Hi Marta, our panel builders keep asking for a four-pole fuse switch disconnector for motor feeders: three fused phases and a switched neutral without a fuse, worked by a handle on the front. Plan on 20,000 a year at a works cost of about €40 without fuses. We have our own moulding, press and assembly shops, and the usual outside firms for castings, turned and milled parts, springs, sintered metal, profiles, plating and heat treatment.

It has to do 160 A at 690 V, AC-23A, to IEC 60947-3, with 8 kV impulse and 100 kA behind its fuses. Keep losses under 10 W a pole, fuse not counted. It takes BS 88 offset-tag fuses up to 32 mm across: M8 fixings at 94 mm centres, or M5 at 73. Cables come with lugs for M8 bolts, and either end may be the supply, so with the switch off the fuse must be dead at both ends. It screws to a flat back plate with M5 screws, in a dry cabinet. The room is 200 mm wide, 190 high and 210 deep, including whatever sticks out to take the padlocks, but not the locks themselves. Under 2 kg without fuses, please.

A quarter turn switches it on, with no more than 8 Nm, and the contacts must snap over however slowly the handle moves. On the other side of OFF I want a Test position that leaves the main contacts open; the auxiliary contacts for it come later as an add-on. It takes three padlocks (5 to 6.35 mm shackles) in OFF only, and if the contacts have welded, nobody should be able to force the handle to OFF and lock it, even at three times the normal effort. Fuse covers must not come off in ON, and must come off by hand in OFF, padlocked or not. Leave us a way to drive extra poles from the free side.

---

## What the brief fixes

The hardest cases are 160 A held continuously, a working torque that I set at 7 Nm, and 21 Nm on the handle with welded contacts. A 32 mm fuse between two 1 mm cover walls sets the pole pitch at 35 mm. Four poles take 140 mm, a 35 mm mechanism case stands beside them, and the tie rods project 6 mm: 181 mm.

## Where the mechanism and contacts go

| Choice | Taken | Weighed | Why it loses |
|---|---|---|---|
| Mechanism | beside the poles | behind them | its 55 mm case on top of the 161 mm depth makes 216, over 210 |
| Rotor axis | one line across all poles | one front-facing rotor a pole | 54.6 mm discs, four abreast, need 218 mm |
| Breaks | two bridges a pole, one at each end of the fuse | one bridge | leaves the fuse live when fed from the other end |
| Drive springs | two, opposed on a crank | one | its whole force would load the bearing; two cancel |

Each pole has one rotor with two blade pairs, at right angles and side by side. Current runs terminal, bridge, fuse, bridge, terminal, with four breaks. In OFF each break is 8.5 mm, and two in series stand on either side of the fuse.

## Making the snap independent of the hand

The handle faces forwards and the rotors turn about a sideways axis, so a pair of mitre gear sectors joins them at 1:1. At 21 Nm on a pitch radius of about 10.5 mm the teeth see 2 kN, which calls for hardened steel.

The crank carries two spring guides at 12 mm radius; their far ends pivot 43 mm from the axis. The springs are 2.6 mm wire, 14.4 mm outside, with 5.5 active coils: 51.5 N/mm. At dead centre they are squeezed 7.7 mm, so each gives 397 N. The peak torque before that is about 4.5 Nm.

On closing, the handle has 23° of lost motion and dead centre lies at 56° of the crank, so the springs take over at 79°. The crank has 46° of free play before it moves the contacts, so up to dead centre the hand charges the springs and turns the open rotors by only 10°. The blades grip the tongues about 22° past dead centre, when the springs have released 51.5 × (7.7² − 6.5²) = 0.88 J.

Opening is tighter. The crank runs 12° past dead centre before it strikes, and the springs then give 2.6 Nm. Contact friction is about 32 tips × 16 N × 0.2 × 21 mm = 2.2 Nm, so the contacts are greased.

## Keeping a welded switch out of OFF

The lost motion on opening is only 13°. If the contacts are welded, the crank stops 44° from OFF and the handle 31°, less the play in dogs and splines. At 21 Nm the 6 mm square shaft twists about 8° and the rotors wind up too; I estimate 5 to 8° left. At 5° the flat lock pin misses its keyway by 11.8 × sin 5° = 1 mm, with 0.15 mm of side clearance.

For Test the handle turns 45° the other way. The pinion leaves the crank's teeth, and a pad on it bars the drive hub, so that the side socket cannot close the contacts either.

## Locking the covers

An eccentric pin on the pinion slides a bar 11.7 mm through all the poles. In OFF its necks line up with keyholes in the cover walls. In ON its full height sits in front of each keyhole's narrow part, overlapping by about 2 mm.

The grip stands over the first two covers in OFF. Its tip is cut back underneath, which leaves the first fused cover 44.7 mm of travel; to pass a 32 mm fuse it needs about 44.5.

## Copper and heat

Terminals and lugs are 20 × 3 mm, 2.7 A/mm². A blade pair is 50 mm², and 44 at its locating notches: 3.6 A/mm². The worst neck is in the terminal, where the plate steps across to its fold: 12 × 3 mm, 4.4 A/mm² over a few millimetres. All contact copper is silvered.

## How the pieces are made

| Pieces | Material | Process | What it asks |
|---|---|---|---|
| Pole halves and lids, mechanism case, pedestal, lock bar, sleeve | PA6-GF30 V0 | injection moulding | walls mostly 2 to 2.5 mm, draft, cored bosses |
| Handle, padlock flap | PA6-GF30 | injection moulding | slides for the handle's cross holes |
| Rotors and their caps | PBT-GF30 V0 | injection moulding | drafted pegs, cored |
| Covers, fronts, windows | PC V0 | injection moulding, welded | vents and keyholes open to slides |
| Detent slider | acetal | injection moulding | parted in its middle |
| Pinion, spring crank, drive hub, coupling | 42CrMo4 | metal injection moulding, hardened | a flat side or a setter to sinter on |
| Driver, spring seats, lock pin | zinc | die casting | draft, cored hubs |
| Terminals, lugs, blades, neutral link | copper ETP | press tools, silvered | holes and bends no tighter than the sheet |
| Arc plates, guides; feet | DC01; S355 | press tools, plated | sound webs |
| Contact springs, thrust washer | stainless 301 | press tools | open bends in the springs |
| Shaft; nut blocks | 42CrMo4; S235 | sawn from drawn bar, tapped; the shaft then hardened and tempered | stock sections |
| Coil springs | spring steel, stainless 304 | coiled | clear of solid length |
| Labels | polyester film | die cut | plain outline |

The €40 aim decides the gears: moulding in metal powder gives teeth, dogs, stops and pins in one shot, where milling would take several settings. It also decides that one terminal and one lug serve both ends of every pole, from one tool each.

Bought in: fuses, M8 fuse screws with conical washers, M4 tie rods, nuts, washers, M3 and tapping screws, inserts and the flap's coiled pin.

## Building it up

1. Load blades and contact springs into each rotor and press on its caps.
2. Press six arc plates into each side of a pole, lay rotor, copper and nut blocks in the left half, and close it with the lid.
3. Set tie rods and nuts in the mechanism case, then the spring drive, and screw on the lid with pinion and shaft.
4. Fit lock bar and centring spring, slide the poles over the rods in OFF, and tighten.
5. Add feet, pedestal, fuses, covers and handle.

## Check against the brief

| Target | Verdict |
|---|---|
| 200 × 190 × 210 mm | met: 181 × 170 × 161, and 191 deep with the padlock flap raised |
| Under 2 kg | missed by the sum: the pieces' volumes give about 2.1 kg; to be weighed. Housings and nut blocks must lose over 0.1 kg, or would 2.1 kg do? |
| 160 A, 690 V, AC-23A, 100 kA | to be tested to IEC 60947-3 |
| 8 kV | 8.5 mm at each break; to be tested |
| 10 W a pole | estimate 9 W; to be tested |
| Fuses to 32 mm, M8 and M5 | M8 and M5 met; a 32 mm body missed: it has 0.1 mm a side, but its 9 mm tag holes let it sit 0.5 mm off centre, so the pitch must grow into the 19 mm of width left |
| M8 lugs, M5 mounting | met: 8.4 mm holes, 5.3 mm slots |
| Fuse dead at both ends | met: two 8.5 mm breaks at each |
| Quarter turn, 8 Nm | 90° met; springs need 4.5 Nm, and more once stiffened; friction to be tested |
| Snap action | to be tested; weakest on opening, and missed there with a held handle or dry contacts |
| Test with contacts open | met: the pinion turns 32° on, out of the crank's teeth, and the 8.5 mm breaks stay; how the later auxiliary contacts sense it has to be worked out |
| Three padlocks, OFF only | OFF only met, as the keyway lines up only there; three 6.8 mm holes, but a 6.35 mm shackle in the inner one clears the grip by only 0.1 mm: the holes must move outwards, then to be tested |
| Welded contacts at 21 Nm | to be tested, an added pole included; margin estimated at 5 to 8°, and up to 2.5° less for a weld there |
| Covers held in ON, off by hand in OFF | holding met, by the bar's 2 mm; pull and the 0.2 mm left under the grip to be tested, with its tip cut back further; the neutral's cover has only 33 mm of travel there and must slide out up or down over its screw heads, which takes its latches 50.3 − 17.2 = 33.1 mm, so it passes only when tilted a little: to be tested too, with latches or heads made shorter |
| Extra poles | splined socket on the left, but missed as drawn: a fifth pole brings contact friction to 40 tips × 16 N × 0.2 × 21 mm = 2.7 Nm, over the springs' 2.6, so the stiffer ones must cover it; and the socket lacks the poles' narrow gap, so a pole also fits 45° out of step, closed in OFF, until it is keyed |
| €40 | not costed; few tools and shared pieces serve it, the hardened hub and coupling don't; to be costed before release |

Trade-offs I accept, unless a change is named:
- The switch can still be closed with a cover off. A sprung steel stop, held back only by all four covers, must bar the pinion's way to ON, as the lock bar's plastic necks are too weak for it: at 21 Nm, with the pin 7.5 mm above the axis, they would see 21,000 / (7.5 × 2.7 × 4) = 259 MPa. Where the stop sits and how the covers reach it have to be worked out.
- If the contacts run dry, the hand has to start the opening wipe. The drive springs must be stiffened to free dry contacts too, once that friction is measured, but by less than half, as 4.5 × 1.5 = 6.8 Nm would leave next to nothing of my 7 Nm for friction. If that is too little, the contacts must grip less, which costs heat, and the estimate leaves only 1 W a pole for that.
- If the handle is held still just after the opening trip, at 43°, the crank stops 43 − 23 = 20° short of OFF until the handle follows, and the breaks may not be fully open until then. A spring on the drive hub must carry the freed contacts on to OFF; its force has to be worked out, as closing works against it, and must stay below the contacts' grip, or they part before the snap. This spring, the stiffer drive springs, the cover stop, the lighter housings and nut blocks and the other changes named here are not in the model below yet, and all hold up its release, the weight unless you accept 2.1 kg.
- The first fused cover comes away sideways, only after its right-hand neighbour is off.
- The shaft's cross hole for the handle screw is its weak section, and needs the 21 Nm test. Even the plain square sees 21,000 / (0.208 × 6³) = 467 MPa, and drawn C45 would yield in shear at about 330. The hole leaves two strips of 1.5 × 6 mm, 4.5 mm apart at their middles: 21,000 / (4.5 × 9) = 519 MPa. The shaft is therefore 42CrMo4, tempered to 1,100 MPa yield, which is 635 in shear, and blackened, as zinc plating can make steel this hard brittle. Its strength covers the strips' average but not their peak, 1.5 × 519 = 779 MPa, so the handle's hub must be made to grip the shaft behind the hole, and the test must also show that no twist stays.
- A weld in an added pole loads the drive hub's 7 × 6 mm end. At 21 Nm it sees about 400 MPa in shear, and its seat in the coupling, 6.3 mm long, 21,000 × 6 / (6.3 × 7²) = 408 MPa in pressure: both too much for zinc. Hub and coupling are therefore moulded and hardened like the crank, to at least 1,100 MPa yield, at more cost. The seat's play takes up to 2.5° off the margin of 5 to 8°, so the 21 Nm test must include an added pole.
- The M5 mounting screws need a spanner from above or below, as the last pole's terminals and the pedestal's lugs stand partly in front of them.

design.py (build123d, millimetres) builds the pieces and their assembly, and ends with product, the parts list, where each made piece names the folder of its shop programs. Its other words: bodies: what moves as one, the first standing still; joins: how the copies of a body hold; joints: a tree, each at 0 in the pose drawn; holds_by: the pair that keeps a setting, or hand, or load; flexible: thin and springy; stops: copies that meet at the end of a range; loops: pins that close a linkage; couples: gears, screws, belts and cables; followers: pushed along until they touch; springs: their two ends; order: each copy with the way it comes from, and how far; show: about six seconds of the product at work; stands: false if it is held, hung or bolted down; mounted: what a wall, door or bench holds; comes_out: pulls right out; window: a spring in windows of both bodies; pushed: stays until it is moved on; limbs: a latch, tab or flap that bends as part of its piece; yearly: how many are made in a year; spec: the ratings, loads, sizes and flows of such a product; tools: tool points with their payload. Part 1 of 2:

FILE: design.py
"""Four-pole switch-disconnector-fuse, 160 A, standing in OFF."""

from contextlib import contextmanager
from math import acos, asin, atan, atan2, cos, degrees, hypot, pi, radians, sin, tan

from build123d import *


# The handle's axis crosses the drive axis at the origin of the fixed pieces.
SIDE, FRONT, TOP = Plane.YZ, Plane.XZ, Plane.XY  # offsets run to the right, to the front and up
CUT = Mode.SUBTRACT
DRAFT, CAST_DRAFT, FLOOR_R = 0.5, 1, 0.8
POLES, PITCH = 4, 35  # the first pole is the neutral

# Travels, in degrees
ON, TEST = 90, 45
DEAD_CENTRE = 56  # from OFF
LOST_CLOSING = 23  # between handle and pinion, so that the springs throw the contacts ahead of the hand
LOST_OPENING = 13  # less, so that welded contacts keep a forced handle out of OFF
OVERRUN = TEST - LOST_OPENING  # on the way to Test the pinion leaves the crank's teeth
FREE_PLAY = 46  # between crank and contacts: on opening the springs have a run of 12 before they strike
STROKE = ON - FREE_PLAY
BRIDGE_OFF = 26 - STROKE  # slope of the right-hand bridge
SPLINE_OFF = 14  # slope of the side hub's spline

# Mechanism case
CASE_LEFT, CASE_RIGHT, CASE_TOP, CASE_WALL, CASE_SIDE = -17, 18, 49, 2.5, 2.3
BACK, LID_FRONT, WALL = 30, 25, 2
BACK_PAD = 35.5
HUB_R, FLANGE_R, JOURNAL_R, DRIVER_R = 13, 14.5, 11, 6
HUB_BORE = HUB_R + 0.15
NOSE_REAR, NOSE_FLOOR, NOSE_FRONT, WASHER_T = 17.7, 28.7, 33, 0.5  # the pinion's bearing
TIES = [(y, z) for y in (24.5, -19) for z in (37.5, -37.5)]
TIE_HOLE, TIE_LONG, NUT_SEAT, TIE_SPIGOT, TIE_SOCKET = 4.4, 155, 15, 5.8, 6
ACCESSORY_HOLES = [(11, 35, 3.5), (16.5, 41, 2.5)]  # y, z, diameter; opposite ones in the lid
SIDE_SLOT = (-19.5, -16.5), (-2.8, 2.8)
LEFT_HOLES_END, RIGHT_HOLES_END = CASE_LEFT + CASE_WALL + 0.4, 7
CASE_SCREWS = [(x, z) for x in (-12, 12) for z in (26, -26)]
CASE_PEGS, CASE_PEG_D, CASE_PEG_H = CASE_SCREWS[::3], 5, 1.5  # spigots that set the lid on the base
PEDESTAL_SCREWS = [(-13.5, 45.6), (13.5, -45.6)]
PILOT, PILOT_DEEP, SCREW_HOLE, SCREW_SEAT = 2.3, 10, 3.2, 7  # for 2.9 tapping screws
FOOT_W, FOOT_T, FOOT_TIP, FOOT_SLOT, FOOT_SLOT_END = 13, 2, 62.5, 5.3, 54  # slot for an M5 screw
FOOT_HOLE_Z, FOOT_HOLE, FOOT_SINK = 43.8, 4, 6.8

# Snap drive, greased
MODULE, TEETH, PRESSURE_ANGLE, BACKLASH = 2, 10, 25, 0.2
SECTOR_TEETH, FIRST_TOOTH = 3, 30  # the pinion's first tooth stands so far before the mesh in OFF
TOE, GEAR_R, PINION_BACK, CRANK_BACK, CRANK_WEB, CRANK_RIM = 7.5, 13.4, 16.1, 15.3, 11, 14
CRANK_R, CRANK_PIN, ANCHOR, TRUNNION = 12, 5, 43, 5
STOP_HALF, STOP_LEFT, WING_R, WING_TIP, WING = 6, 8, 21, 20, 48
LUG_R, LUG_OFF, LUG_WIDE = 21, 55, 40
DOG, DOG_END, DRIVER_DOG, DRIVER_DOG_END, DRIVER_DOG_R = 40, 350, 40, 2.5, 9
HUB_SHAFT_R, HUB_FLATS, HUB_FLOOR, HUB_BORE_END = 5.3, (7, 6), -7.5, 12
PAD_FACE, PAD_R, PAD, EAR_R, EAR = 12.4, 13.5, (100, 113), 15.3, (120, 170)
SPLINE_TIP, SPLINE_ROOT, SPLINE_W, MASTER_W, SPLINES, SPLINE_LONG = 10.3, 8, 3.6, 2.4, 8, 3.8
GUIDE_T, GUIDE_W, GUIDE_SHOULDER, GUIDE_LONG, GUIDE_EYE = 2, 5, 4.4, 33.5, CRANK_PIN + 0.2
DRIVE_SPRING = dict(wire=2.6, outer=14.4, active_coils=5.5, free_length=31.8)
PIN_OFF = 90 - DEAD_CENTRE
PIN_Y, PIN_Z = CRANK_R * cos(radians(PIN_OFF)), CRANK_R * sin(radians(PIN_OFF))
GUIDE_TILT, GUIDE_SPAN = degrees(atan2(PIN_Y, ANCHOR - PIN_Z)), hypot(PIN_Y, ANCHOR - PIN_Z)
DRIVE_SPRING["fitted_length"] = GUIDE_SPAN - GUIDE_SHOULDER - TRUNNION / 2
SHAFT, SHAFT_REAR, SHAFT_LONG, SHAFT_TAPPED, SHAFT_DRILLED = 6, 19.7, 102, 8, 10

# Cover interlock
CAM_R, CAM_PIN, CAM_OFF, CAM_FOOT = 8.6, 4.2, 119, 17
CAM_X, CAM_Z = CAM_R * cos(radians(CAM_OFF)), CAM_R * sin(radians(CAM_OFF))
BAR_TEST, BAR_ON = (CAM_R * cos(radians(CAM_OFF - turn)) - CAM_X for turn in (-OVERRUN, ON))
BAR_REAR, BAR_FRONT, BAR_LOW, BAR_NECK, BAR_TOP, NECK_HALF = 34, 38, 2, 4.5, 7.2, 2.2

# Centring spring, which brings a free handle to where the pinion stands
COIL_WIRE, COIL_R, COILS, COIL_PITCH, COIL_PRELOAD = 1.3, 5.5, 7, 1.35, 80
LEG_OFFSET, LEG_TIP = (CAM_PIN + COIL_WIRE) / 2, 14
COIL_REAR = BAR_FRONT + 0.9
COIL_FRONT = COIL_REAR + COILS * COIL_PITCH
CAM_TIP = COIL_FRONT + 1

# Pedestal and handle
PEDESTAL_W, PEDESTAL_TOP, PEDESTAL_FRONT, PEDESTAL_PARTING = 34, 51, 90.5, 33.5
HOOK_W, HOOK_TOP, HOOK_LIP = 23.5, 62.5, 5
COLLAR_R, COLLAR_FRONT, SPIGOT_R = 16.4, 108.5, 7
COLLAR_POCKET, STOP_RIB_R, STOP_RIB_W = 6, 10.7, 4
LABEL_Z, CHANNEL_Z, BAND_H, LABEL_W, LABEL_T = 33.7, 32.3, 7.5, 32.5, 0.1
HANDLE_R, HANDLE_REAR, GRIP_REAR, HANDLE_FRONT, GRIP_LONG, GRIP_TAPER = 14.2, 108.8, 114, 129, 47, 9
TIP_REAR = 122.7
FINGER_ROOM = [(4, -HANDLE_REAR), (14, -GRIP_REAR), (50.5, -GRIP_REAR), (52.7, -TIP_REAR), (90, -TIP_REAR), (90, -HANDLE_REAR)]
HANDLE_SCREW_AT, HANDLE_SCREW_SEAT, HANDLE_SCREW_WELL = 113, 5.5, 6
FLAP_PIVOT_X, FLAP_PIVOT_DEEP, FLAP_LONG, FLAP_W, FLAP_OPEN = 11.5, 5, 36, 7.2, 66
FLAP_PIVOT = HANDLE_FRONT - FLAP_PIVOT_DEEP
FLAP_PIN_D, FLAP_PIN_LONG, FLAP_EYE = 2, 16, 2.3  # light coiled spring pin for plastics, ISO 8751: 2.04 to 2.13 before it is fitted
FLAP_DEEP, FLAP_WEB, FLAP_TAIL, HEEL_LONG, HEEL_DEEP = 11, 3.6, (5.3, 3), 7.2, 2.4  # from the pivot
PADLOCK_HOLE, PADLOCK_HOLES, PADLOCK_DEEP = 6.8, (11.5, 19.5, 27.5), 6  # for shackles of 5 to 6.35 mm
LOCK_ENDS, LOCK_SIDES, LOCK_HEAD_T, LOCK_SPRING_X, LOCK_SPRING_Z = (7.4, 16.2), (0, 3.6), 1.5, 14.4, -2
RETURN_SPRING = dict(wire=0.35, outer=3.6, active_coils=9, free_length=13, fitted_length=10)
LOCK_TOP = FLAP_PIVOT - HEEL_DEEP
LOCK_SEAT = LOCK_TOP - LOCK_HEAD_T - RETURN_SPRING["fitted_length"]
LOCK_LIFT = HEEL_LONG * sin(radians(FLAP_OPEN)) - HEEL_DEEP * (1 - cos(radians(FLAP_OPEN)))
SLIDER_W, SLIDER_SLOT = 6.5, (-27.5, -17.5)
SLIDER_DEEP, SLIDER_BODY, SLIDER_POST, SLIDER_SCREW_Z, SLIDER_FOOT = 6.6, 9.6, 6, -33.5, -38.5
NOTCH_R, NOTCH_RAMP = 5.4, 40
DETENT_SPRING = dict(wire=1, outer=6.6, active_coils=4.5, free_length=12.7, fitted_length=10)
SLIDER_MID = PEDESTAL_FRONT - WALL - 0.15 - SLIDER_DEEP / 2
POST_END, SPIGOT_END = SLIDER_MID - SLIDER_DEEP / 2 - 0.15, SLIDER_MID - SLIDER_DEEP / 2 - 0.5

# Poles
HALF, POLE_TOP = PITCH / 2, 51
POLE_X = [CASE_RIGHT + HALF + PITCH * n for n in range(POLES)]
BAR_W, BAR_T, TERMINAL_END, TERMINAL_FACE, TERMINAL_HOLE_Z = 20, 3, 85, 6, 74.5
M8_HOLE, M5_HOLE = 8.4, 5.3  # for the bolts of cable lugs and fuses
TERMINAL_SLOT, GAS_OUTLET = (-TERMINAL_FACE - 0.15, BAR_T - TERMINAL_FACE + 0.15), (13, 16)
CONTACT_X, BEND_R, SEAT_FACE = 6.5, 3, 42
BEND_X = CONTACT_X - BAR_T / 2 - BEND_R
A4_CENTRES, A2_CENTRES, FUSE_LONG, FUSE_D, TAG_T, TAG_HOLE = 94, 73, 110, 31, 2.5, 9  # BS 88 offset tags
CONTACT_WASHER_T = 1.4  # conical, and flat once tightened
NUT_W, NUT_T, NUT_ENDS, NUT_FLOOR = 14, 8, (32.5, 53.5), 29.6
TONGUE_EDGE, TONGUE_TOE, TERMINAL_FOLD, LUG_FOLD = 9, 16, (32, 46), (9, 25)
BLADE_R, BLADE_W, BLADE_T, BEVEL_FROM, BEVEL_W, BEVEL_ANGLE = 24, 10, 2.5, 15, 2.3, 25
LEDGE_GAP, LEDGE_W, DISC_LEDGE, CAP_LEDGE = BAR_T / 2 + BLADE_T + 0.15, 5, (16, 20), (12.5, 15.5)  # guide each pair of blades
SOCKET_LEDGE = (9.5, 12.5)
PIP_AT, PIP_D, PIP_H, KEY_W, KEY_DEEP = 10, 3, 1.3, 3, 1.2
CLIP_T, CLIP_LONG, CLIP_R = 0.5, 14, 2
DISC_R, DISC_T, POCKET_END, CAP_R, CAP_FACE, PEG_AT, PEG_D = 27.3, 2, 13.5, 16.5, 12.2, 11.3, 6.6
PEG_LONG, PEG_CORE = 7, 2
CHUTE, COMB_H, PLATE_T, PLATE_IN, PLATE_OUT, PLATE_BARB = (5.5, 2.3, -0.9), 3, 1, 18.5, 27.5, 0.3
LAP_REAR, LAP_FRONT, LAP_TOP, LAP_T, DUCT, SHIELD = 8, 4.5, 41, 1.4, (-9, 7.5), 10  # the seam's laps, the chutes' exhausts, the terminals' shields
FOOT_X = (CASE_LEFT + FOOT_W / 2, POLE_X[-1] + HALF - FOOT_W / 2)

# Fuse covers
COVER_W, COVER_TOP, COVER_SEAM, COVER_FRONT, SEAM_BEVEL = 34.7, 58, 70, 78, 0.4
COVER_SIDE, COVER_END = 1, 1.8  # walls
WINDOW_W, WINDOW_H, PROBE_Z, PROBE_D = 23.5, 34.5, 46, 4.8
VENTS, BLIND_VENTS, VENT_W = (63, 58), (53, 49), 25  # the rear rows lie over live metal and don't go through
LATCH_W, LATCH_T, LATCH_CATCH, LATCH_TIP, BARB_W, BARB_H = 14, 1.2, 19, 17.2, 7, 0.8  # behind the cover
COVER_ROOF = COVER_TOP - COVER_END
SEAT_TOP = COVER_ROOF - 0.25


@contextmanager
def prism(plane, start, end, mode=Mode.ADD, draft=DRAFT):
    """Extrudes the sketch drawn inside from start to end; it narrows on the way by the draft."""
    root = plane.offset(start)
    with BuildSketch(root, mode=Mode.PRIVATE) as sketch:
        yield
    way = plane.z_dir * (end - start)
    bodies = [Solid.extrude(face, way) for face in sketch.sketch.faces()]
    if draft:
        upright = lambda face: abs(face.normal_at().dot(plane.z_dir)) < 0.01
        bodies = [body.draft(body.faces().filter_by(upright), Plane(root.origin, z_dir=way), draft) for body in bodies]
    add(bodies, mode=mode)


def rect(u0, u1, v0, v1, r=0, mode=Mode.ADD):
    with Locations(((u0 + u1) / 2, (v0 + v1) / 2)):
        if r:
            RectangleRounded(abs(u1 - u0), abs(v1 - v0), r, mode=mode)
        else:
            Rectangle(abs(u1 - u0), abs(v1 - v0), mode=mode)


def rounds(d, *places, mode=Mode.ADD):
    with Locations(*places):
        Circle(d / 2, mode=mode)


def outline(*points, mode=Mode.ADD):
    face = Face(Wire.make_polygon(points))
    add(face if face.normal_at().Z > 0 else -face, mode=mode)


def polar(r, angle):
    return r * cos(radians(angle)), r * sin(radians(angle))


def sector(r, start, end, mode=Mode.ADD):
    arc = Edge.make_three_point_arc(polar(r, start), polar(r, (start + end) / 2), polar(r, end))
    add(Face(Wire([Edge.make_line((0, 0), arc @ 0), arc, Edge.make_line(arc @ 1, (0, 0))])), mode=mode)


def spline(turn, play=0, master=MASTER_W):
    """The coupling between mechanism and poles. One pair of teeth is narrower, so that a pole goes on only in step with the handle."""
    for n in range(SPLINES // 2):
        Rectangle(3 * SPLINE_TIP, (SPLINE_W if n else master) + play, rotation=turn + n * 360 / SPLINES)
    Circle(SPLINE_TIP + play, mode=Mode.INTERSECT)
    Circle(SPLINE_ROOT + play)


def bevel_sector(plane, heel, first):
    """Mitre gear teeth, spherical involutes, whose cone has its apex at the origin."""
    pitch, module = pi / 4, 2 * sin(pi / 4) / TEETH
    base, tip, root = asin(sin(pitch) * cos(radians(PRESSURE_ANGLE))), pitch + atan(module), pitch - atan(1.25 * module)
    involute = lambda cone: acos(cos(cone) / cos(base)) / sin(base) - acos(tan(base) / tan(cone))
    flare = lambda cone: 0.4 * (cone < base)  # gives the root its draft
    half = lambda cone: degrees((pi / 2 - BACKLASH / MODULE / 2) / TEETH + involute(pitch) - involute(max(cone, base))) + flare(cone)
    sections = []
    for at in (TOE, heel):
        edges, last = [], (0, 0)
        for n in range(SECTOR_TEETH):
            for side, cones in ((-1, (root, pitch, tip)), (1, (tip, pitch, root))):
                flank = [polar(at * tan(cone), first + n * 360 / TEETH + side * half(cone)) for cone in cones]
                edges += [Edge.make_line(last, flank[0]), Edge.make_spline(flank)]
                last = flank[-1]
        sections.append(plane.offset(at) * Wire([*edges, Edge.make_line(last, (0, 0))]))
    add(Solid.make_loft(sections, ruled=True))
    with prism(plane, heel + 1, TOE - 1, Mode.INTERSECT, CAST_DRAFT):
        Circle(GEAR_R)


def round_floor(plane, floor):
    """Rounds the edges at the bottom of the room just cut."""
    fillet(faces().filter_by(lambda face: plane.offset(floor).contains(face.center())).sort_by(SortBy.AREA)[-1].edges(), FLOOR_R)


def case_holes(way):
    """The side holes of the base (way 1) or lid (way -1), as y, z, diameter: left, then right."""
    ties = [(y, z, TIE_HOLE) for y, z in TIES if y * way > 0]
    return [(way * y, way * z, d) for y, z, d in ACCESSORY_HOLES] + ties * (way > 0), ties


def case_shell(depth, wall, way):
    """What base and lid share: walls, ribs for the spring seats and traps for the tie nuts."""
    top, floor = CASE_TOP - depth * tan(radians(DRAFT)), -way * (depth - wall)
    with prism(SIDE, CASE_LEFT, CASE_RIGHT, draft=0):
        outline((0, -CASE_TOP), (way * depth, -top), (way * depth, top), (0, CASE_TOP))
    with prism(FRONT, 0, floor, CUT):
        rect(CASE_LEFT + CASE_SIDE, CASE_RIGHT - CASE_SIDE, WALL - CASE_TOP, CASE_TOP - WALL, r=1.2)
    round_floor(FRONT, floor)
    with prism(FRONT, floor, 0):
        for x in (-1, 1):
            for z in (-1, 1):
                rect(x * 7.4, x * 10.2, z * (ANCHOR - 5), z * (CASE_TOP - 1))
    left, right = case_holes(way)
    with prism(FRONT, floor, floor + way * 7):
        for _, z, _ in right:
            rect(9, CASE_RIGHT - 1, z - 6, z + 6)
    with prism(FRONT, floor + way * 7, floor, CUT):
        for _, z, _ in right:
            rect(NUT_SEAT - 3.4, NUT_SEAT + 0.05, z - 4.2, z + 4.2)
    for holes, start, end in ((left, CASE_LEFT, LEFT_HOLES_END), (right, CASE_RIGHT, RIGHT_HOLES_END)):
        with prism(SIDE, start, end, CUT, 0):
            for y, z, d in holes:
                rounds(d, (y, z))
    with prism(SIDE, CASE_LEFT, CASE_RIGHT, CUT, 0):
        Circle(HUB_BORE)
    with prism(SIDE, CRANK_BACK, CASE_RIGHT, CUT, 0):  # windows that stop the coupling's lugs
        for start in (LUG_OFF, LUG_OFF + 180):
            sector(LUG_R + 0.3, start - 0.3, start + LUG_WIDE + STROKE + 0.3)
    with prism(SIDE, -11, 11, CUT, 0):
        rounds(TRUNNION + 0.2, (0, ANCHOR), (0, -ANCHOR))


def make_mechanism_base():
    floor = WALL - BACK
    with BuildPart() as part:
        case_shell(BACK, WALL, 1)
        with prism(FRONT, -BACK, -BACK - 1, draft=0):
            rect(CASE_LEFT, CASE_RIGHT, -BACK_PAD, BACK_PAD)
        with prism(FRONT, floor, 0):  # screw bosses
            for x, z in CASE_SCREWS:
                rect(x * 0.7, x * 1.4, z - 3.3, z + 3.3, r=1)
        with prism(FRONT, 0, CASE_PEG_H, draft=0):
            rounds(CASE_PEG_D, *CASE_PEGS)
        with prism(FRONT, CASE_PEG_H, -PILOT_DEEP, CUT):
            rounds(PILOT + 0.1, *CASE_SCREWS)
        with prism(FRONT, -BACK - 1, -PILOT_DEEP, CUT):
            rounds(3.8, *CASE_SCREWS)
        with prism(FRONT, floor, -CRANK_RIM - 0.3):  # stop for the crank
            rect(STOP_LEFT - 0.3, CASE_RIGHT - 1, -STOP_HALF - 0.08, STOP_HALF + 0.08)
        with prism(FRONT, -BACK - 1, -CRANK_RIM - 3.3, CUT):
            rect(STOP_LEFT + 2.5, CASE_RIGHT - 3, 3 - STOP_HALF, STOP_HALF - 3)
        with prism(FRONT, floor, floor + 7):  # bosses for the feet's inserts
            for z in (-1, 1):
                rect(CASE_LEFT + 0.5, FOOT_X[0] + 4, z * (FOOT_HOLE_Z - 4), z * (CASE_TOP - 0.8), r=1)
        with prism(FRONT, -BACK, 7.5 - BACK, CUT, 0):
            rounds(4, (FOOT_X[0], FOOT_HOLE_Z), (FOOT_X[0], -FOOT_HOLE_Z))
    return part.part


def make_mechanism_lid():
    floor = LID_FRONT - CASE_WALL
    with BuildPart() as part:
        case_shell(LID_FRONT, CASE_WALL, -1)
        with prism(FRONT, floor, 0):  # screw wells
            rounds(9, *CASE_SCREWS)
        with prism(FRONT, LID_FRONT, SCREW_SEAT, CUT):
            rounds(6.4, *CASE_SCREWS)
        with prism(FRONT, SCREW_SEAT, 0, CUT, 0):
            rounds(SCREW_HOLE, *CASE_SCREWS)
        with prism(FRONT, 0, CASE_PEG_H + 0.2, CUT, 0):
            rounds(CASE_PEG_D + 0.15, *CASE_PEGS)
        with prism(FRONT, floor, floor - 8):
            for x, z in PEDESTAL_SCREWS:
                rect(x * 0.7, x * 1.2, z - 3, z + 3)
        with prism(FRONT, LID_FRONT, LID_FRONT - 9, CUT, 0):
            rounds(PILOT, *PEDESTAL_SCREWS)
        for start, end in ((floor, NOSE_REAR + WASHER_T), (LID_FRONT, NOSE_FRONT)):
            with prism(FRONT, start, end):
                Circle(JOURNAL_R + WALL)
        with prism(FRONT, NOSE_REAR, NOSE_FLOOR, CUT):
            Circle(JOURNAL_R + 0.2)
        with prism(FRONT, NOSE_FLOOR, NOSE_FRONT, CUT):  # the cam pin's foot comes through here, and stops in Test
            Circle(DRIVER_R + 0.15)
            sector(JOURNAL_R + 0.1, CAM_OFF - ON - CAM_FOOT - 3, CAM_OFF + OVERRUN + CAM_FOOT + 0.3)
        with prism(SIDE, CASE_LEFT, LEFT_HOLES_END, CUT, 0):
            rect(*SIDE_SLOT[0], *SIDE_SLOT[1])
    return part.part


def make_pinion():
    last_gap = FIRST_TOOTH + (SECTOR_TEETH - 1.5) * 360 / TEETH
    with BuildPart() as part:
        bevel_sector(FRONT, PINION_BACK, FIRST_TOOTH)
        with prism(FRONT, TOE - 1, PAD_FACE, CUT, CAST_DRAFT):  # the last tooth, which the hand never loads, clears the hub in Test
            sector(GEAR_R + 1, last_gap, 180)
        with prism(FRONT, NOSE_REAR - 0.1, PINION_BACK, draft=0):
            Circle(GEAR_R + 0.2)
        with prism(FRONT, PINION_BACK, PAD_FACE, draft=CAST_DRAFT):
            sector(PAD_R, *PAD)
            Circle(PAD_R - 4, mode=CUT)
        with prism(FRONT, NOSE_REAR - 0.1, NOSE_FLOOR - 0.2, draft=0.7):
            Circle(JOURNAL_R + 0.1)
        with prism(FRONT, NOSE_FLOOR - 0.2, NOSE_FRONT):
            sector(JOURNAL_R - 0.15, CAM_OFF - CAM_FOOT, CAM_OFF + CAM_FOOT)
            Circle(DRIVER_R + 0.35, mode=CUT)
        with prism(FRONT, NOSE_FRONT, CAM_TIP):
            rounds(CAM_PIN, (CAM_X, CAM_Z))
        with prism(FRONT, NOSE_FLOOR, NOSE_REAR - 0.1, CUT):
            Circle(DRIVER_R + 0.2)
            for turn in (0, 180):
                sector(DRIVER_DOG_R + 0.55, turn + DRIVER_DOG_END - LOST_CLOSING, turn + DRIVER_DOG_END + DRIVER_DOG + LOST_OPENING)
        with prism(FRONT, TOE - 1, NOSE_REAR, CUT, 2):
            Circle(3.7)
    return part.part


def make_thrust_washer():
    with BuildPart() as part:  # takes the bevel teeth's thrust off the lid
        with prism(FRONT, NOSE_REAR - 0.05, NOSE_REAR - 0.05 + WASHER_T, draft=0):
            Circle(GEAR_R + 0.2)
            Circle(JOURNAL_R + 0.25, mode=CUT)
    return part.part


def make_driver():
    with BuildPart() as part:
        with prism(FRONT, NOSE_REAR, NOSE_FRONT):
            Circle(DRIVER_R)
        with prism(FRONT, NOSE_REAR, NOSE_FLOOR - 0.2):
            for turn in (0, 180):
                sector(DRIVER_DOG_R, turn + DRIVER_DOG_END + 0.8, turn + DRIVER_DOG_END + DRIVER_DOG - 0.8)
        with prism(FRONT, NOSE_FRONT, SHAFT_REAR, CUT):
            Rectangle(SHAFT + 0.3, SHAFT + 0.3)
        with prism(FRONT, SHAFT_REAR, NOSE_REAR, CUT, 0):
            Circle(SCREW_HOLE / 2)
    return part.part


def make_centring_spring():
    with BuildPart() as part:
        with prism(FRONT, COIL_REAR - COIL_WIRE / 2 - 0.02, COIL_FRONT + COIL_WIRE / 2 + 0.02, draft=0):
            Circle(COIL_R + COIL_WIRE / 2 + 0.02)
            Circle(COIL_R - COIL_WIRE / 2 - 0.02, mode=CUT)
        for depth, side in ((COIL_REAR, -LEG_OFFSET), (COIL_FRONT, LEG_OFFSET)):
            bend = Edge.make_tangent_arc((COIL_R, -depth, 0), (0, 0, side), (COIL_R + LEG_OFFSET, -depth, side))
            with BuildSketch(Plane(bend @ 0, z_dir=bend % 0)):
                Circle(COIL_WIRE / 2)
            sweep(path=Wire([bend, Edge.make_line(bend @ 1, (LEG_TIP, -depth, side))]))
    return part.part


def make_centring_sleeve():
    arm, finger = CAM_TIP + 0.2, CAM_R + CAM_PIN / 2 + 0.4
    with BuildPart() as part:
        with prism(FRONT, arm, SPIGOT_END - 0.2):
            Circle(DRIVER_R + 0.3)
        with prism(FRONT, arm, arm + 3), Locations(Rot(Z=CAM_OFF)):
            rect(SHAFT / 2, LEG_TIP, -CAM_PIN, CAM_PIN)
        with prism(FRONT, arm, BAR_FRONT + 0.3), Locations(Rot(Z=CAM_OFF)):
            rect(finger, LEG_TIP, -CAM_PIN / 2, CAM_PIN / 2)
        with prism(FRONT, SPIGOT_END, arm, CUT):
            Rectangle(SHAFT + 0.7, SHAFT + 0.7)
    return part.part


def make_spring_crank():
    pins, parting = [(PIN_Y, PIN_Z), (-PIN_Y, -PIN_Z)], CRANK_BACK
    wing = [(9, STOP_HALF), (WING_TIP, STOP_HALF), (WING_TIP, STOP_HALF + 1.8), polar(WING_R, WING), polar(10, WING)]
    anvil = [*wing[:3], (WING_TIP - 1, STOP_HALF + 3.5), (9, STOP_HALF + 3.5)]
    with BuildPart() as part:
        bevel_sector(SIDE, GEAR_R + 0.5, 180 - FIRST_TOOTH - (SECTOR_TEETH - 1.5) * 360 / TEETH)
        with prism(SIDE, parting, GEAR_R + 0.5, draft=0):
            Circle(CRANK_RIM)
        with prism(SIDE, parting, CRANK_WEB, draft=CAST_DRAFT):
            sector(CRANK_RIM - 0.1, 205, 360 + WING)
        for corners, end in ((wing, CRANK_WEB), (anvil, STOP_LEFT)):  # the wings meet the stop in OFF and ON
            with prism(SIDE, parting, end):
                outline(*corners)
                outline(*[(-z, -y) for y, z in corners])
        with prism(SIDE, parting, HUB_FLOOR + 0.2):
            Circle(7.1)
        with prism(SIDE, parting, GUIDE_T / 2 + 0.2, draft=CAST_DRAFT):
            rounds(8, *pins)
            Rectangle(2 * CRANK_R, 4, rotation=PIN_OFF)
        with prism(SIDE, GUIDE_T / 2 + 0.2, -4):
            rounds(CRANK_PIN, *pins)
        with prism(SIDE, parting, 4, CUT, 2):
            rounds(3.8, *pins)
        with prism(SIDE, HUB_FLOOR, parting, CUT):
            Circle(HUB_SHAFT_R + 0.1)
        with prism(SIDE, CRANK_WEB, parting, CUT, CAST_DRAFT):
            sector(17, DOG_END - DOG - FREE_PLAY, DOG_END)
            Circle(7.3, mode=CUT)
    return part.part


def make_drive_hub():
    inner = CASE_LEFT + CASE_WALL + 0.2
    with BuildPart() as part:
        with prism(SIDE, inner, CASE_LEFT, draft=0):
            Circle(HUB_R)
        with prism(SIDE, inner, -11.3, draft=0):  # flange
            Circle(FLANGE_R)
        with prism(SIDE, -11.3, HUB_FLOOR, draft=CAST_DRAFT):
            Circle(HUB_R - 0.5)
        with prism(SIDE, inner, HUB_FLOOR - 1.2, draft=CAST_DRAFT):  # ears
            for turn in (0, 180):
                sector(EAR_R, turn + EAR[0], turn + EAR[1])
            Rectangle(2 * PAD_FACE - 0.3, 3 * EAR_R, mode=Mode.INTERSECT)
            Circle(HUB_R - 1, mode=CUT)
        with prism(SIDE, HUB_FLOOR, CRANK_BACK + 0.2):
            Circle(HUB_SHAFT_R)
        with prism(SIDE, CRANK_BACK + 0.2, CASE_RIGHT + SPLINE_LONG):
            Rectangle(*HUB_FLATS)
        with prism(SIDE, CASE_LEFT, HUB_FLOOR - 1.8, CUT, CAST_DRAFT):
            spline(SPLINE_OFF, 0.3, SPLINE_W)
        with prism(SIDE, HUB_FLOOR - 1.8, HUB_BORE_END, CUT, 1.5):
            Circle(3.2)
        with prism(SIDE, CASE_RIGHT + SPLINE_LONG, HUB_BORE_END, CUT, 2):
            Circle(1.9)
    return part.part


def make_coupling():
    with BuildPart() as part:
        with prism(SIDE, CRANK_BACK + 0.2, CASE_RIGHT - 0.1, draft=0):
            Circle(HUB_R)
            for start in (LUG_OFF, LUG_OFF + 180):  # these lugs stop the contacts
                sector(LUG_R, start, start + LUG_WIDE)
        with prism(SIDE, CASE_RIGHT - 0.1, CASE_RIGHT + SPLINE_LONG):
            spline(SPLINE_OFF)
        with prism(SIDE, CRANK_BACK + 0.2, CRANK_WEB + 0.2, draft=CAST_DRAFT):
            sector(HUB_R - 0.3, DOG_END - DOG + 1, DOG_END - 0.9)
            Circle(7.6, mode=CUT)
        with prism(SIDE, CRANK_BACK + 0.2, CASE_RIGHT + SPLINE_LONG, CUT):
            Rectangle(*[side + 0.15 for side in HUB_FLATS])
    return part.part


def make_spring_seat():
    with BuildPart() as part:
        for end in (-TRUNNION / 2, 1):
            with prism(TOP, 0, end, draft=CAST_DRAFT):
                Circle(DRIVE_SPRING["outer"] / 2)
        with prism(SIDE, -10.5, 10.5, draft=0):
            Circle(TRUNNION / 2 - 0.05)
        with prism(TOP, -TRUNNION / 2, -12.5, draft=CAST_DRAFT):
            Circle(4.3)
        with prism(TOP, TRUNNION / 2, -12.5, CUT):
            Rectangle(GUIDE_T + 0.4, GUIDE_W + 0.4)
    return part.part


def make_spring_guide():
    wide, tail = DRIVE_SPRING["outer"] / 2 - 0.7, GUIDE_W / 2
    with BuildPart() as part:
        with prism(SIDE, -GUIDE_T / 2, GUIDE_T / 2, draft=0):
            rect(-wide, wide, GUIDE_SHOULDER - 3, GUIDE_SHOULDER, r=0.8)
            rect(-tail, tail, 0, GUIDE_LONG, r=1)
            Circle(4.8)
            Circle(GUIDE_EYE / 2, mode=CUT)
    return part.part


def make_spring(sizes):
    with BuildPart() as part:
        with prism(TOP, 0, sizes["fitted_length"], draft=0):
            Circle(sizes["outer"] / 2)
            Circle(sizes["outer"] / 2 - sizes["wire"], mode=CUT)
    return part.part


def make_handle_shaft():
    with BuildPart() as part:  # 6 mm square, tempered to 1,100 MPa yield once it is tapped
        with prism(FRONT, SHAFT_REAR, SHAFT_REAR + SHAFT_LONG, draft=0):
            Rectangle(SHAFT, SHAFT)
        with Locations(Plane((0, -SHAFT_REAR, 0), z_dir=(0, 1, 0))):
            Hole(1.5, SHAFT_TAPPED)
            Hole(1.25, SHAFT_DRILLED)
        with Locations((0, -HANDLE_SCREW_AT, SHAFT / 2)):
            Hole(1.5, SHAFT)
    return part.part


def make_lock_bar():
    joints, tip = [x - HALF for x in POLE_X], POLE_X[-1] + 7.5
    with BuildPart() as part:
        with prism(FRONT, BAR_REAR, BAR_FRONT):
            rect(CAM_X - 5, tip, BAR_NECK, BAR_TOP)
            rect(CAM_X - 5, CAM_X + 5.5, BAR_NECK, 13.5)
            for start, end in zip([6.5, *(x + NECK_HALF - BAR_TEST for x in joints)], [*(x - NECK_HALF for x in joints), tip]):
                rect(start, end, BAR_LOW, BAR_TOP)  # the necks between these free the covers in OFF and Test
        with prism(FRONT, BAR_FRONT, BAR_REAR, CUT):
            rect(CAM_X - CAM_PIN / 2 - 0.1, CAM_X + CAM_PIN / 2 + 0.1, 0, CAM_R + CAM_PIN / 2 + 0.3)
    return part.part


def pedestal_section(inset):
    """The box with a groove for the screwdriver along two corners."""
    rect(inset - PEDESTAL_W / 2, PEDESTAL_W / 2 - inset, inset - PEDESTAL_TOP, PEDESTAL_TOP - inset, r=0.8)
    for x, z in PEDESTAL_SCREWS:
        way, r = x / abs(x), 3.4 + inset
        rect(x - way * r, x + way * 20, z + way * r, z - way * 20, r=r, mode=CUT)


def make_pedestal():
    floor, parting, cheeks = PEDESTAL_FRONT - WALL, PEDESTAL_PARTING, (LOCK_SIDES[0] - 3.5, LOCK_SIDES[1] + 3.5)
    with BuildPart() as part:
        with prism(FRONT, parting, PEDESTAL_FRONT):
            pedestal_section(0)
        with prism(FRONT, parting, LID_FRONT):
            RectangleRounded(PEDESTAL_W, 2 * PEDESTAL_TOP, 0.8)
        for z in (-1, 1):  # hooked lugs, each clear of its screw
            sides = z * (1.7 - HOOK_W / 2), z * HOOK_W / 2
            with prism(FRONT, parting, parting + WALL, draft=0):
                rect(*sides, z * (PEDESTAL_TOP - 1), z * HOOK_TOP)
                rect(-2.5, 2.5, z * PEDESTAL_TOP, z * (PEDESTAL_TOP + 1.8), mode=CUT)
            with prism(FRONT, parting, LID_FRONT - 1):
                rect(*sides, z * (HOOK_TOP - HOOK_LIP), z * HOOK_TOP)
            with prism(FRONT, LID_FRONT - 1, parting, CUT):
                rect(-8.5, 8.5, z * (HOOK_TOP - HOOK_LIP + 1.6), z * (HOOK_TOP - 1.6))
        with prism(FRONT, LID_FRONT, floor, CUT):
            pedestal_section(WALL)
        with BuildSketch(TOP):  # collar
            with BuildLine():
                wall = ThreePointArc((COLLAR_R, -PEDESTAL_FRONT), (COLLAR_R - 0.6, -99.5), (HANDLE_R, -COLLAR_FRONT))
                Polyline(wall @ 1, (0, -COLLAR_FRONT), (0, -PEDESTAL_FRONT), wall @ 0)
            make_face()
        revolve(axis=Axis.Y)
        with prism(FRONT, PEDESTAL_FRONT, COLLAR_FRONT):  # cheeks for the lock pin
            rect(SPIGOT_R, COLLAR_R + 0.05, *cheeks, r=1)
        with prism(FRONT, floor, COLLAR_FRONT - 10, CUT, 2):
            Circle(COLLAR_R - 3)
            Circle(SPIGOT_R + 1.8, mode=CUT)
        with prism(FRONT, COLLAR_FRONT - 10, COLLAR_FRONT - WALL, CUT, 2):
            sector(COLLAR_R - 3.6, 180 + TEST + 25, 540 - ON - 25)  # cored deeper, clear of the stops
            Circle(SPIGOT_R + 2.4, mode=CUT)
            rect(0, COLLAR_R, *cheeks, mode=CUT)
        with prism(FRONT, COLLAR_FRONT, floor, CUT):
            Circle(SPIGOT_R + 0.2)
        with prism(FRONT, COLLAR_FRONT, COLLAR_FRONT - COLLAR_POCKET, CUT):  # stops the handle's rib in ON and Test
            sector(2 * STOP_RIB_R, 180 - ON, 180 + TEST)
            for turn in (-ON, TEST):
                with Locations(Rot(Z=turn)):
                    rect(-2 * STOP_RIB_R, 0, 0.13 - STOP_RIB_W / 2, STOP_RIB_W / 2 - 0.13)
            Circle(STOP_RIB_R + 0.3, mode=Mode.INTERSECT)
        with prism(FRONT, COLLAR_FRONT, COLLAR_FRONT - COLLAR_POCKET, CUT):  # takes the lock pin in OFF
            rect(0, COLLAR_R + 1, LOCK_SIDES[0] - 0.15, LOCK_SIDES[1] + 0.15)
        with prism(FRONT, COLLAR_FRONT, COLLAR_FRONT - 8, CUT):  # notch at the pointer
            rect(-COLLAR_R - 1, -12.5, -3, 3)
        with prism(FRONT, PEDESTAL_FRONT, floor, CUT, 0):
            rect(-SLIDER_W / 2, SLIDER_W / 2, *SLIDER_SLOT)
        with prism(FRONT, floor, POST_END):  # the slider's post and guides, and its spring's nest
            rounds(SLIDER_POST, (0, SLIDER_SCREW_Z))
            for x in (-1, 1):
                rect(x * (SLIDER_BODY / 2 + 0.1), x * (SLIDER_BODY / 2 + 1.5), -12.8, -20)
                rect(x * 3.5, x * 4.8, -43, 1 - PEDESTAL_TOP)
        with prism(FRONT, POST_END, floor + 0.6, CUT, 0):
            rounds(PILOT, (0, SLIDER_SCREW_Z))
        with prism(FRONT, parting, LID_FRONT, CUT, 0):
            rounds(SCREW_HOLE, *PEDESTAL_SCREWS)
        with prism(FRONT, LID_FRONT, BAR_FRONT + 0.3, CUT):  # gate for the lock bar
            rect(10, PEDESTAL_W, BAR_LOW - 0.3, BAR_TOP + 0.3)
    return part.part


def make_detent_slider():
    wide, slot, low = SLIDER_BODY / 2, SLIDER_POST / 2 + 0.15, SLIDER_SLOT[0] + 2
    flank = [(x, -NOTCH_R - 0.03 - x * tan(radians(NOTCH_RAMP))) for x in (0.4, wide)] + [(wide, SLIDER_FOOT)]
    with BuildPart() as part:
        for way in (-1, 1):  # nose, body and the spring's tab
            with prism(FRONT, 0, way * SLIDER_DEEP / 2):
                outline(*flank, *[(-x, z) for x, z in flank[::-1]])
            with prism(FRONT, 0, way, draft=0):
                rect(-2, 2, SLIDER_FOOT - 4, SLIDER_FOOT + 1)
        with prism(FRONT, SLIDER_DEEP / 2, SLIDER_DEEP / 2 + 1.2, draft=0):
            rect(0.2 - SLIDER_W / 2, SLIDER_W / 2 - 0.2, low, SLIDER_SLOT[1] - 0.1)
        with prism(FRONT, SLIDER_DEEP / 2 + 1.2, SLIDER_DEEP / 2 + 3, draft=0):  # finger lip
            rect(0.2 - SLIDER_W / 2, SLIDER_W / 2 - 0.2, low, low + 1.5)
        with prism(FRONT, -SLIDER_DEEP / 2, SLIDER_DEEP / 2 - 1.6, CUT):
            rect(-slot, slot, SLIDER_SCREW_Z + slot + 3.6, -NOTCH_R - 5.5)
        with prism(FRONT, SLIDER_DEEP / 2, -SLIDER_DEEP / 2, CUT):
            rect(-slot, slot, SLIDER_SCREW_Z - slot, SLIDER_SCREW_Z + slot + 2)
    return part.part


def grip(inset):
    """The handle's outer form, or the room inside it."""
    with BuildPart(mode=Mode.PRIVATE) as body:
        with prism(FRONT, HANDLE_REAR, HANDLE_FRONT - inset, draft=GRIP_TAPER):
            with Locations((GRIP_LONG / 2, 0)):
                SlotCenterToCenter(GRIP_LONG, 2 * (HANDLE_R - inset))
        fillet(body.faces().sort_by(Axis.Y)[0].edges(), 4 - inset)
    return body.part


def make_handle():
    well_floor, well_end, well = FLAP_PIVOT - FLAP_DEEP, FLAP_PIVOT_X + FLAP_LONG + 0.8, FLAP_W / 2 + 0.3
    roof, heel_end = HANDLE_FRONT - WALL, FLAP_PIVOT_X - HEEL_LONG - 0.2
    ledge = FLAP_PIVOT - FLAP_TAIL[0] * sin(radians(FLAP_OPEN)) + FLAP_TAIL[1] * cos(radians(FLAP_OPEN)) - 0.03
    with BuildPart() as part:
        add(grip(0))
        with prism(FRONT, HANDLE_REAR, FLAP_PIVOT, draft=0):  # pointer
            rect(-HANDLE_R - 0.8, -9, -0.8, 0.8)
        with prism(TOP, -1, 1, CUT, 0):
            outline((-HANDLE_R - 0.8, -HANDLE_REAR - 1.5), (-12.2, -FLAP_PIVOT), (-20, -FLAP_PIVOT))
        add(grip(WALL), mode=CUT)
        with prism(TOP, -HANDLE_R, HANDLE_R, CUT, 0):  # finger room under the grip
            outline(*FINGER_ROOM)
        with prism(FRONT, roof, SPIGOT_END):  # hub
            Circle(SPIGOT_R + 0.2)
        with prism(FRONT, roof, well_floor - WALL):
            rect(0, well_end + 1.8, -well - 1.8, well + 1.8)
        with prism(FRONT, well_floor - WALL, HANDLE_REAR):  # the lock pin's guide
            rect(0, LOCK_ENDS[1] + 1.7, LOCK_SIDES[0] - WALL, well + 1.6)
            rect(LOCK_SPRING_X - 3.5, LOCK_ENDS[1] + 1.7, -well - 1.6, 0)
        with prism(FRONT, roof, COLLAR_FRONT - COLLAR_POCKET + 0.5):  # stop rib, tied to the wall
            rect(-STOP_RIB_R, 1 - SPIGOT_R, -STOP_RIB_W / 2, STOP_RIB_W / 2)
        with prism(FRONT, GRIP_REAR + 5, HANDLE_REAR):
            rect(1.8 - HANDLE_R, 1 - STOP_RIB_R, -1.5, 1.5)
        with prism(FRONT, SPIGOT_END, roof - 1, CUT):
            Rectangle(SHAFT + 0.8, SHAFT + 0.8)
        with prism(FRONT, SPIGOT_END, PEDESTAL_FRONT - WALL + 0.5, CUT):  # detents for OFF, ON and Test
            for turn in (0, ON, -TEST):
                with Locations(Rot(Z=turn)):
                    outline((0, -NOTCH_R), *[(x, -NOTCH_R - abs(x) * tan(radians(NOTCH_RAMP))) for x in (2.8, -2.8)])
        with prism(FRONT, HANDLE_FRONT, ledge, CUT):  # the open flap's tail stops on this ledge
            rect(heel_end - 0.1, well_end, -well, well)
        with prism(FRONT, ledge, LOCK_TOP - LOCK_HEAD_T - LOCK_LIFT - 0.3, CUT):  # room for the lock pin's head
            rect(LOCK_ENDS[0] - 0.2, well_end - 0.1, 0.1 - well, well - 0.1)
            rect(heel_end, LOCK_ENDS[0], -FLAP_WEB / 2 - 0.25, FLAP_WEB / 2 + 0.25)
        with prism(FRONT, well_floor + 2, well_floor, CUT, 0):
            rect(LOCK_ENDS[1] + 1.2, well_end - 0.2, 0.2 - well, well - 0.2)
        with prism(FRONT, well_floor + 2, LOCK_SEAT, CUT):
            rect(LOCK_SPRING_X - 2, LOCK_SPRING_X + 2, 2 * LOCK_SPRING_Z, 0)
        with prism(FRONT, well_floor + 2, HANDLE_REAR, CUT):
            rect(LOCK_ENDS[0] - 0.1, LOCK_ENDS[1] + 0.1, LOCK_SIDES[0] - 0.1, LOCK_SIDES[1] + 0.1)
        with prism(TOP, -HANDLE_R, HANDLE_R, CUT, 0):
            rounds(FLAP_PIN_D, (FLAP_PIVOT_X, -FLAP_PIVOT))
        for d, end in ((HANDLE_SCREW_WELL, -HANDLE_SCREW_SEAT), (SCREW_HOLE, 0)):
            with prism(TOP, -HANDLE_R, end, CUT, 0):
                rounds(d, (0, -HANDLE_SCREW_AT))
    return part.part


def make_padlock_flap():
    face, belly = -FLAP_PIVOT_DEEP, LOCK_ENDS[1] - FLAP_PIVOT_X + 0.5
    with BuildPart() as part:
        for way in (-1, 1):
            with prism(TOP, 0, way * FLAP_W / 2):
                outline((-5, face), (FLAP_LONG, face), (FLAP_LONG, face + 2.5), (FLAP_LONG - 3, FLAP_DEEP), (9, FLAP_DEEP), (belly + 1, 8), (belly, HEEL_DEEP),
                        (-HEEL_LONG, HEEL_DEEP), (-HEEL_LONG, 0.6), (-FLAP_TAIL[0], -FLAP_TAIL[1]))
                for n in range(3):  # thumb grooves
                    rounds(4, (5.5 + 3 * n, face - 1.8), mode=CUT)
            with prism(TOP, way * FLAP_W / 2, way * FLAP_WEB / 2, CUT, 0):
                rect(-HEEL_LONG - 1, FLAP_LONG + 1, -FLAP_TAIL[1], FLAP_DEEP + 1)
                Circle(HEEL_DEEP - 0.1, mode=CUT)
                rect(-1.5, 1.5, face, 0, mode=CUT)
        with prism(TOP, -FLAP_W, FLAP_W, CUT, 0):
            Circle(FLAP_EYE / 2)
            rounds(PADLOCK_HOLE, *[(x, PADLOCK_DEEP) for x in PADLOCK_HOLES])
    return part.part


def make_lock_pin():
    """A flat pin, so that it bears on the collar's whole width; its spring stands beside it."""
    with BuildPart() as part:
        with prism(FRONT, LOCK_TOP, LOCK_TOP - LOCK_HEAD_T, draft=0):
            rect(*LOCK_ENDS, -FLAP_W / 2, FLAP_W / 2)
            rect(FLAP_PIVOT_X - HEEL_LONG - 0.05, LOCK_ENDS[0], -FLAP_WEB / 2, FLAP_WEB / 2)
        with prism(FRONT, LOCK_TOP - LOCK_HEAD_T, HANDLE_REAR):
            rect(*LOCK_ENDS, *LOCK_SIDES)
    return part.part


def make_label():
    with BuildPart() as part:
        with prism(FRONT, 0, LABEL_T, draft=0):
            Rectangle(LABEL_W, BAND_H)
    return part.part


def make_foot():
    tip, prong = FOOT_TIP - FOOT_HOLE_Z, (FOOT_W - FOOT_SLOT) / 2
    with BuildPart() as part:
        with prism(FRONT, -FOOT_T, 0, draft=0):
            Circle(FOOT_W / 2)
            rect(-FOOT_W / 2, FOOT_W / 2, 0, tip - prong / 2)
            with Locations((0, FOOT_SLOT_END - FOOT_HOLE_Z + 10)):
                SlotOverall(20, FOOT_SLOT, rotation=90, mode=CUT)
            rounds(prong, *[(x * (FOOT_W - prong) / 2, tip - prong / 2) for x in (-1, 1)])
        with Locations(Plane((0, FOOT_T, 0), z_dir=(0, 1, 0))):
            CounterSinkHole(FOOT_HOLE / 2, FOOT_SINK / 2, FOOT_T, 90)
    return part.part


def pole_shell(chutes, slot):
    """What the two sides of a pole share, drawn as the right-hand one; chutes turns its two combs and slot lengthens its rear socket"""
    floor, inner, flank = HALF - WALL, BACK - WALL, CONTACT_X + BAR_T / 2
    foot_x, seat = HALF - FOOT_W / 2, SEAT_FACE - BAR_T
    posts, channel = [(21, 24), (7, 40)], (TERMINAL_SLOT[0] - 1.8, TERMINAL_SLOT[1] + 1.8)
    combs = lambda v: [Rot(Z=chutes + turn) * Pos((PLATE_IN + PLATE_OUT) / 2, -v if chutes else v) for turn in (0, 180)]
    with prism(SIDE, 0, HALF):
        rect(-BACK, BACK, -POLE_TOP, POLE_TOP)
    for z in (-1, 1):
        with prism(SIDE, 0, floor + 0.6):  # rib under the fuse seat
            rect(-inner - 1, -seat, z * (NUT_ENDS[0] - 0.3 - WALL), z * (NUT_ENDS[0] - 0.3))
        with prism(SIDE, 0, NUT_W / 2 + 0.2 + WALL):  # cage for the nut block
            rect(-inner - 1, -seat, z * (NUT_ENDS[0] - 1), z * (POLE_TOP - 0.5))
            rect(-NUT_FLOOR - 0.2, -seat, z * (NUT_ENDS[0] - 1), z * NUT_ENDS[1])
        with prism(SIDE, 0, NUT_W / 2 + 0.2, CUT):
            rect(-NUT_FLOOR, -SEAT_FACE, z * (NUT_ENDS[0] - 0.3), z * (NUT_ENDS[1] + 0.3))
    with prism(SIDE, 0, floor, CUT):
        rect(-inner, inner, WALL - POLE_TOP, POLE_TOP - WALL, r=1.2)
    round_floor(SIDE, floor)
    with prism(SIDE, floor, 0):  # tie tubes, and the channel for the other side's terminal
        rounds(9.4, *TIES)
        rect(*channel, 1 - POLE_TOP, 1.8 - TERMINAL_FOLD[0])
        rect(channel[0], 4, -TERMINAL_FOLD[0], 1.8 - TERMINAL_FOLD[0])
    with prism(SIDE, 0, -SHIELD):  # it runs on under the terminal's fold, which keeps the arc of the other bridge off it
        rect(channel[0] + 0.15, TERMINAL_SLOT[0], WALL - POLE_TOP + 0.2, 1.65 - TERMINAL_FOLD[0])
        rect(channel[0] + 0.15, 3.85, 0.15 - TERMINAL_FOLD[0], 1.65 - TERMINAL_FOLD[0])
    with prism(SIDE, floor, foot_x - 5):  # blisters over the foot nuts
        for z in (-1, 1):
            rect(22, inner + 1, z * (FOOT_HOLE_Z - 4.3), z * (POLE_TOP - 1))
    with prism(SIDE, floor, flank + 0.1):  # posts that hold the terminals' tongues
        rounds(4, *posts)
    with prism(SIDE, floor, BAR_T - flank + 0.1):
        rounds(4, *[(y, -z) for y, z in posts])
    with prism(SIDE, floor, floor - COMB_H, draft=0), Locations(*combs(CHUTE[1])):
        Rectangle(PLATE_OUT - PLATE_IN + 3, CHUTE[0] - CHUTE[-1] + 4.2)
    with prism(SIDE, floor - COMB_H, floor, CUT, 0), Locations(*[place for v in CHUTE for place in combs(v)]):
        Rectangle(PLATE_OUT - PLATE_IN + 2 * PLATE_BARB - 0.09, PLATE_T - 0.08)
    with prism(SIDE, 0, -TIE_SPIGOT):  # spigots above, sockets below: the rear ones are tight, in a hole and a slot, and the front ones clear
        rounds(6.7, TIES[0])
        rounds(6.2, TIES[2])
    with prism(SIDE, 0, TIE_SOCKET, CUT):
        rounds(6.8, TIES[3])
        with Locations(TIES[1]):
            SlotOverall(6.66 + slot, 6.66, rotation=90) if slot else Circle(6.66 / 2)
    with prism(SIDE, HALF, -TIE_SOCKET, CUT):
        rounds(TIE_HOLE + 0.3, *TIES)
    with prism(SIDE, HALF, floor, CUT, 0):
        Circle(HUB_BORE)
    with prism(SIDE, 0, BAR_W / 2 + 0.1, CUT):  # terminal slots and gas outlets
        for z in (-1, 1):
            rect(*TERMINAL_SLOT, z * (POLE_TOP - WALL - 0.5), z * (POLE_TOP + 1))
            rect(*GAS_OUTLET, z * (POLE_TOP - WALL - 0.5), z * (POLE_TOP + 1))
    with prism(SIDE, 0, 14.1, CUT):
        rect(*TERMINAL_SLOT, WALL - POLE_TOP - 0.15, 0.15 - TERMINAL_FOLD[0])
    with prism(SIDE, 0, flank + 0.1, CUT):  # the fuse lug passes the front wall between this notch and the other side's tongue
        rect(-BACK - 1, 1 - inner, -LUG_FOLD[1] - 0.1, -LUG_FOLD[0] + 0.1)
    with prism(SIDE, 0, BAR_T - flank + 0.1):
        rect(-BACK, -inner, *LUG_FOLD)
    for (y0, y1), wide, end in (((inner - 2.7, inner + 0.06), 5.8, foot_x - 3.3), ((23.5, BACK + 1), 3.4, foot_x - 1.7)):
        with prism(SIDE, HALF, end, CUT):  # traps for the foot nuts
            for z in (-FOOT_HOLE_Z, FOOT_HOLE_Z):
                rect(y0, y1, z - wide / 2, z + wide / 2)


def make_pole_half():
    """The left-hand side of a pole, when it is turned upside down."""
    with BuildPart() as part:
        pole_shell(chutes=90, slot=0.6)
    return part.part
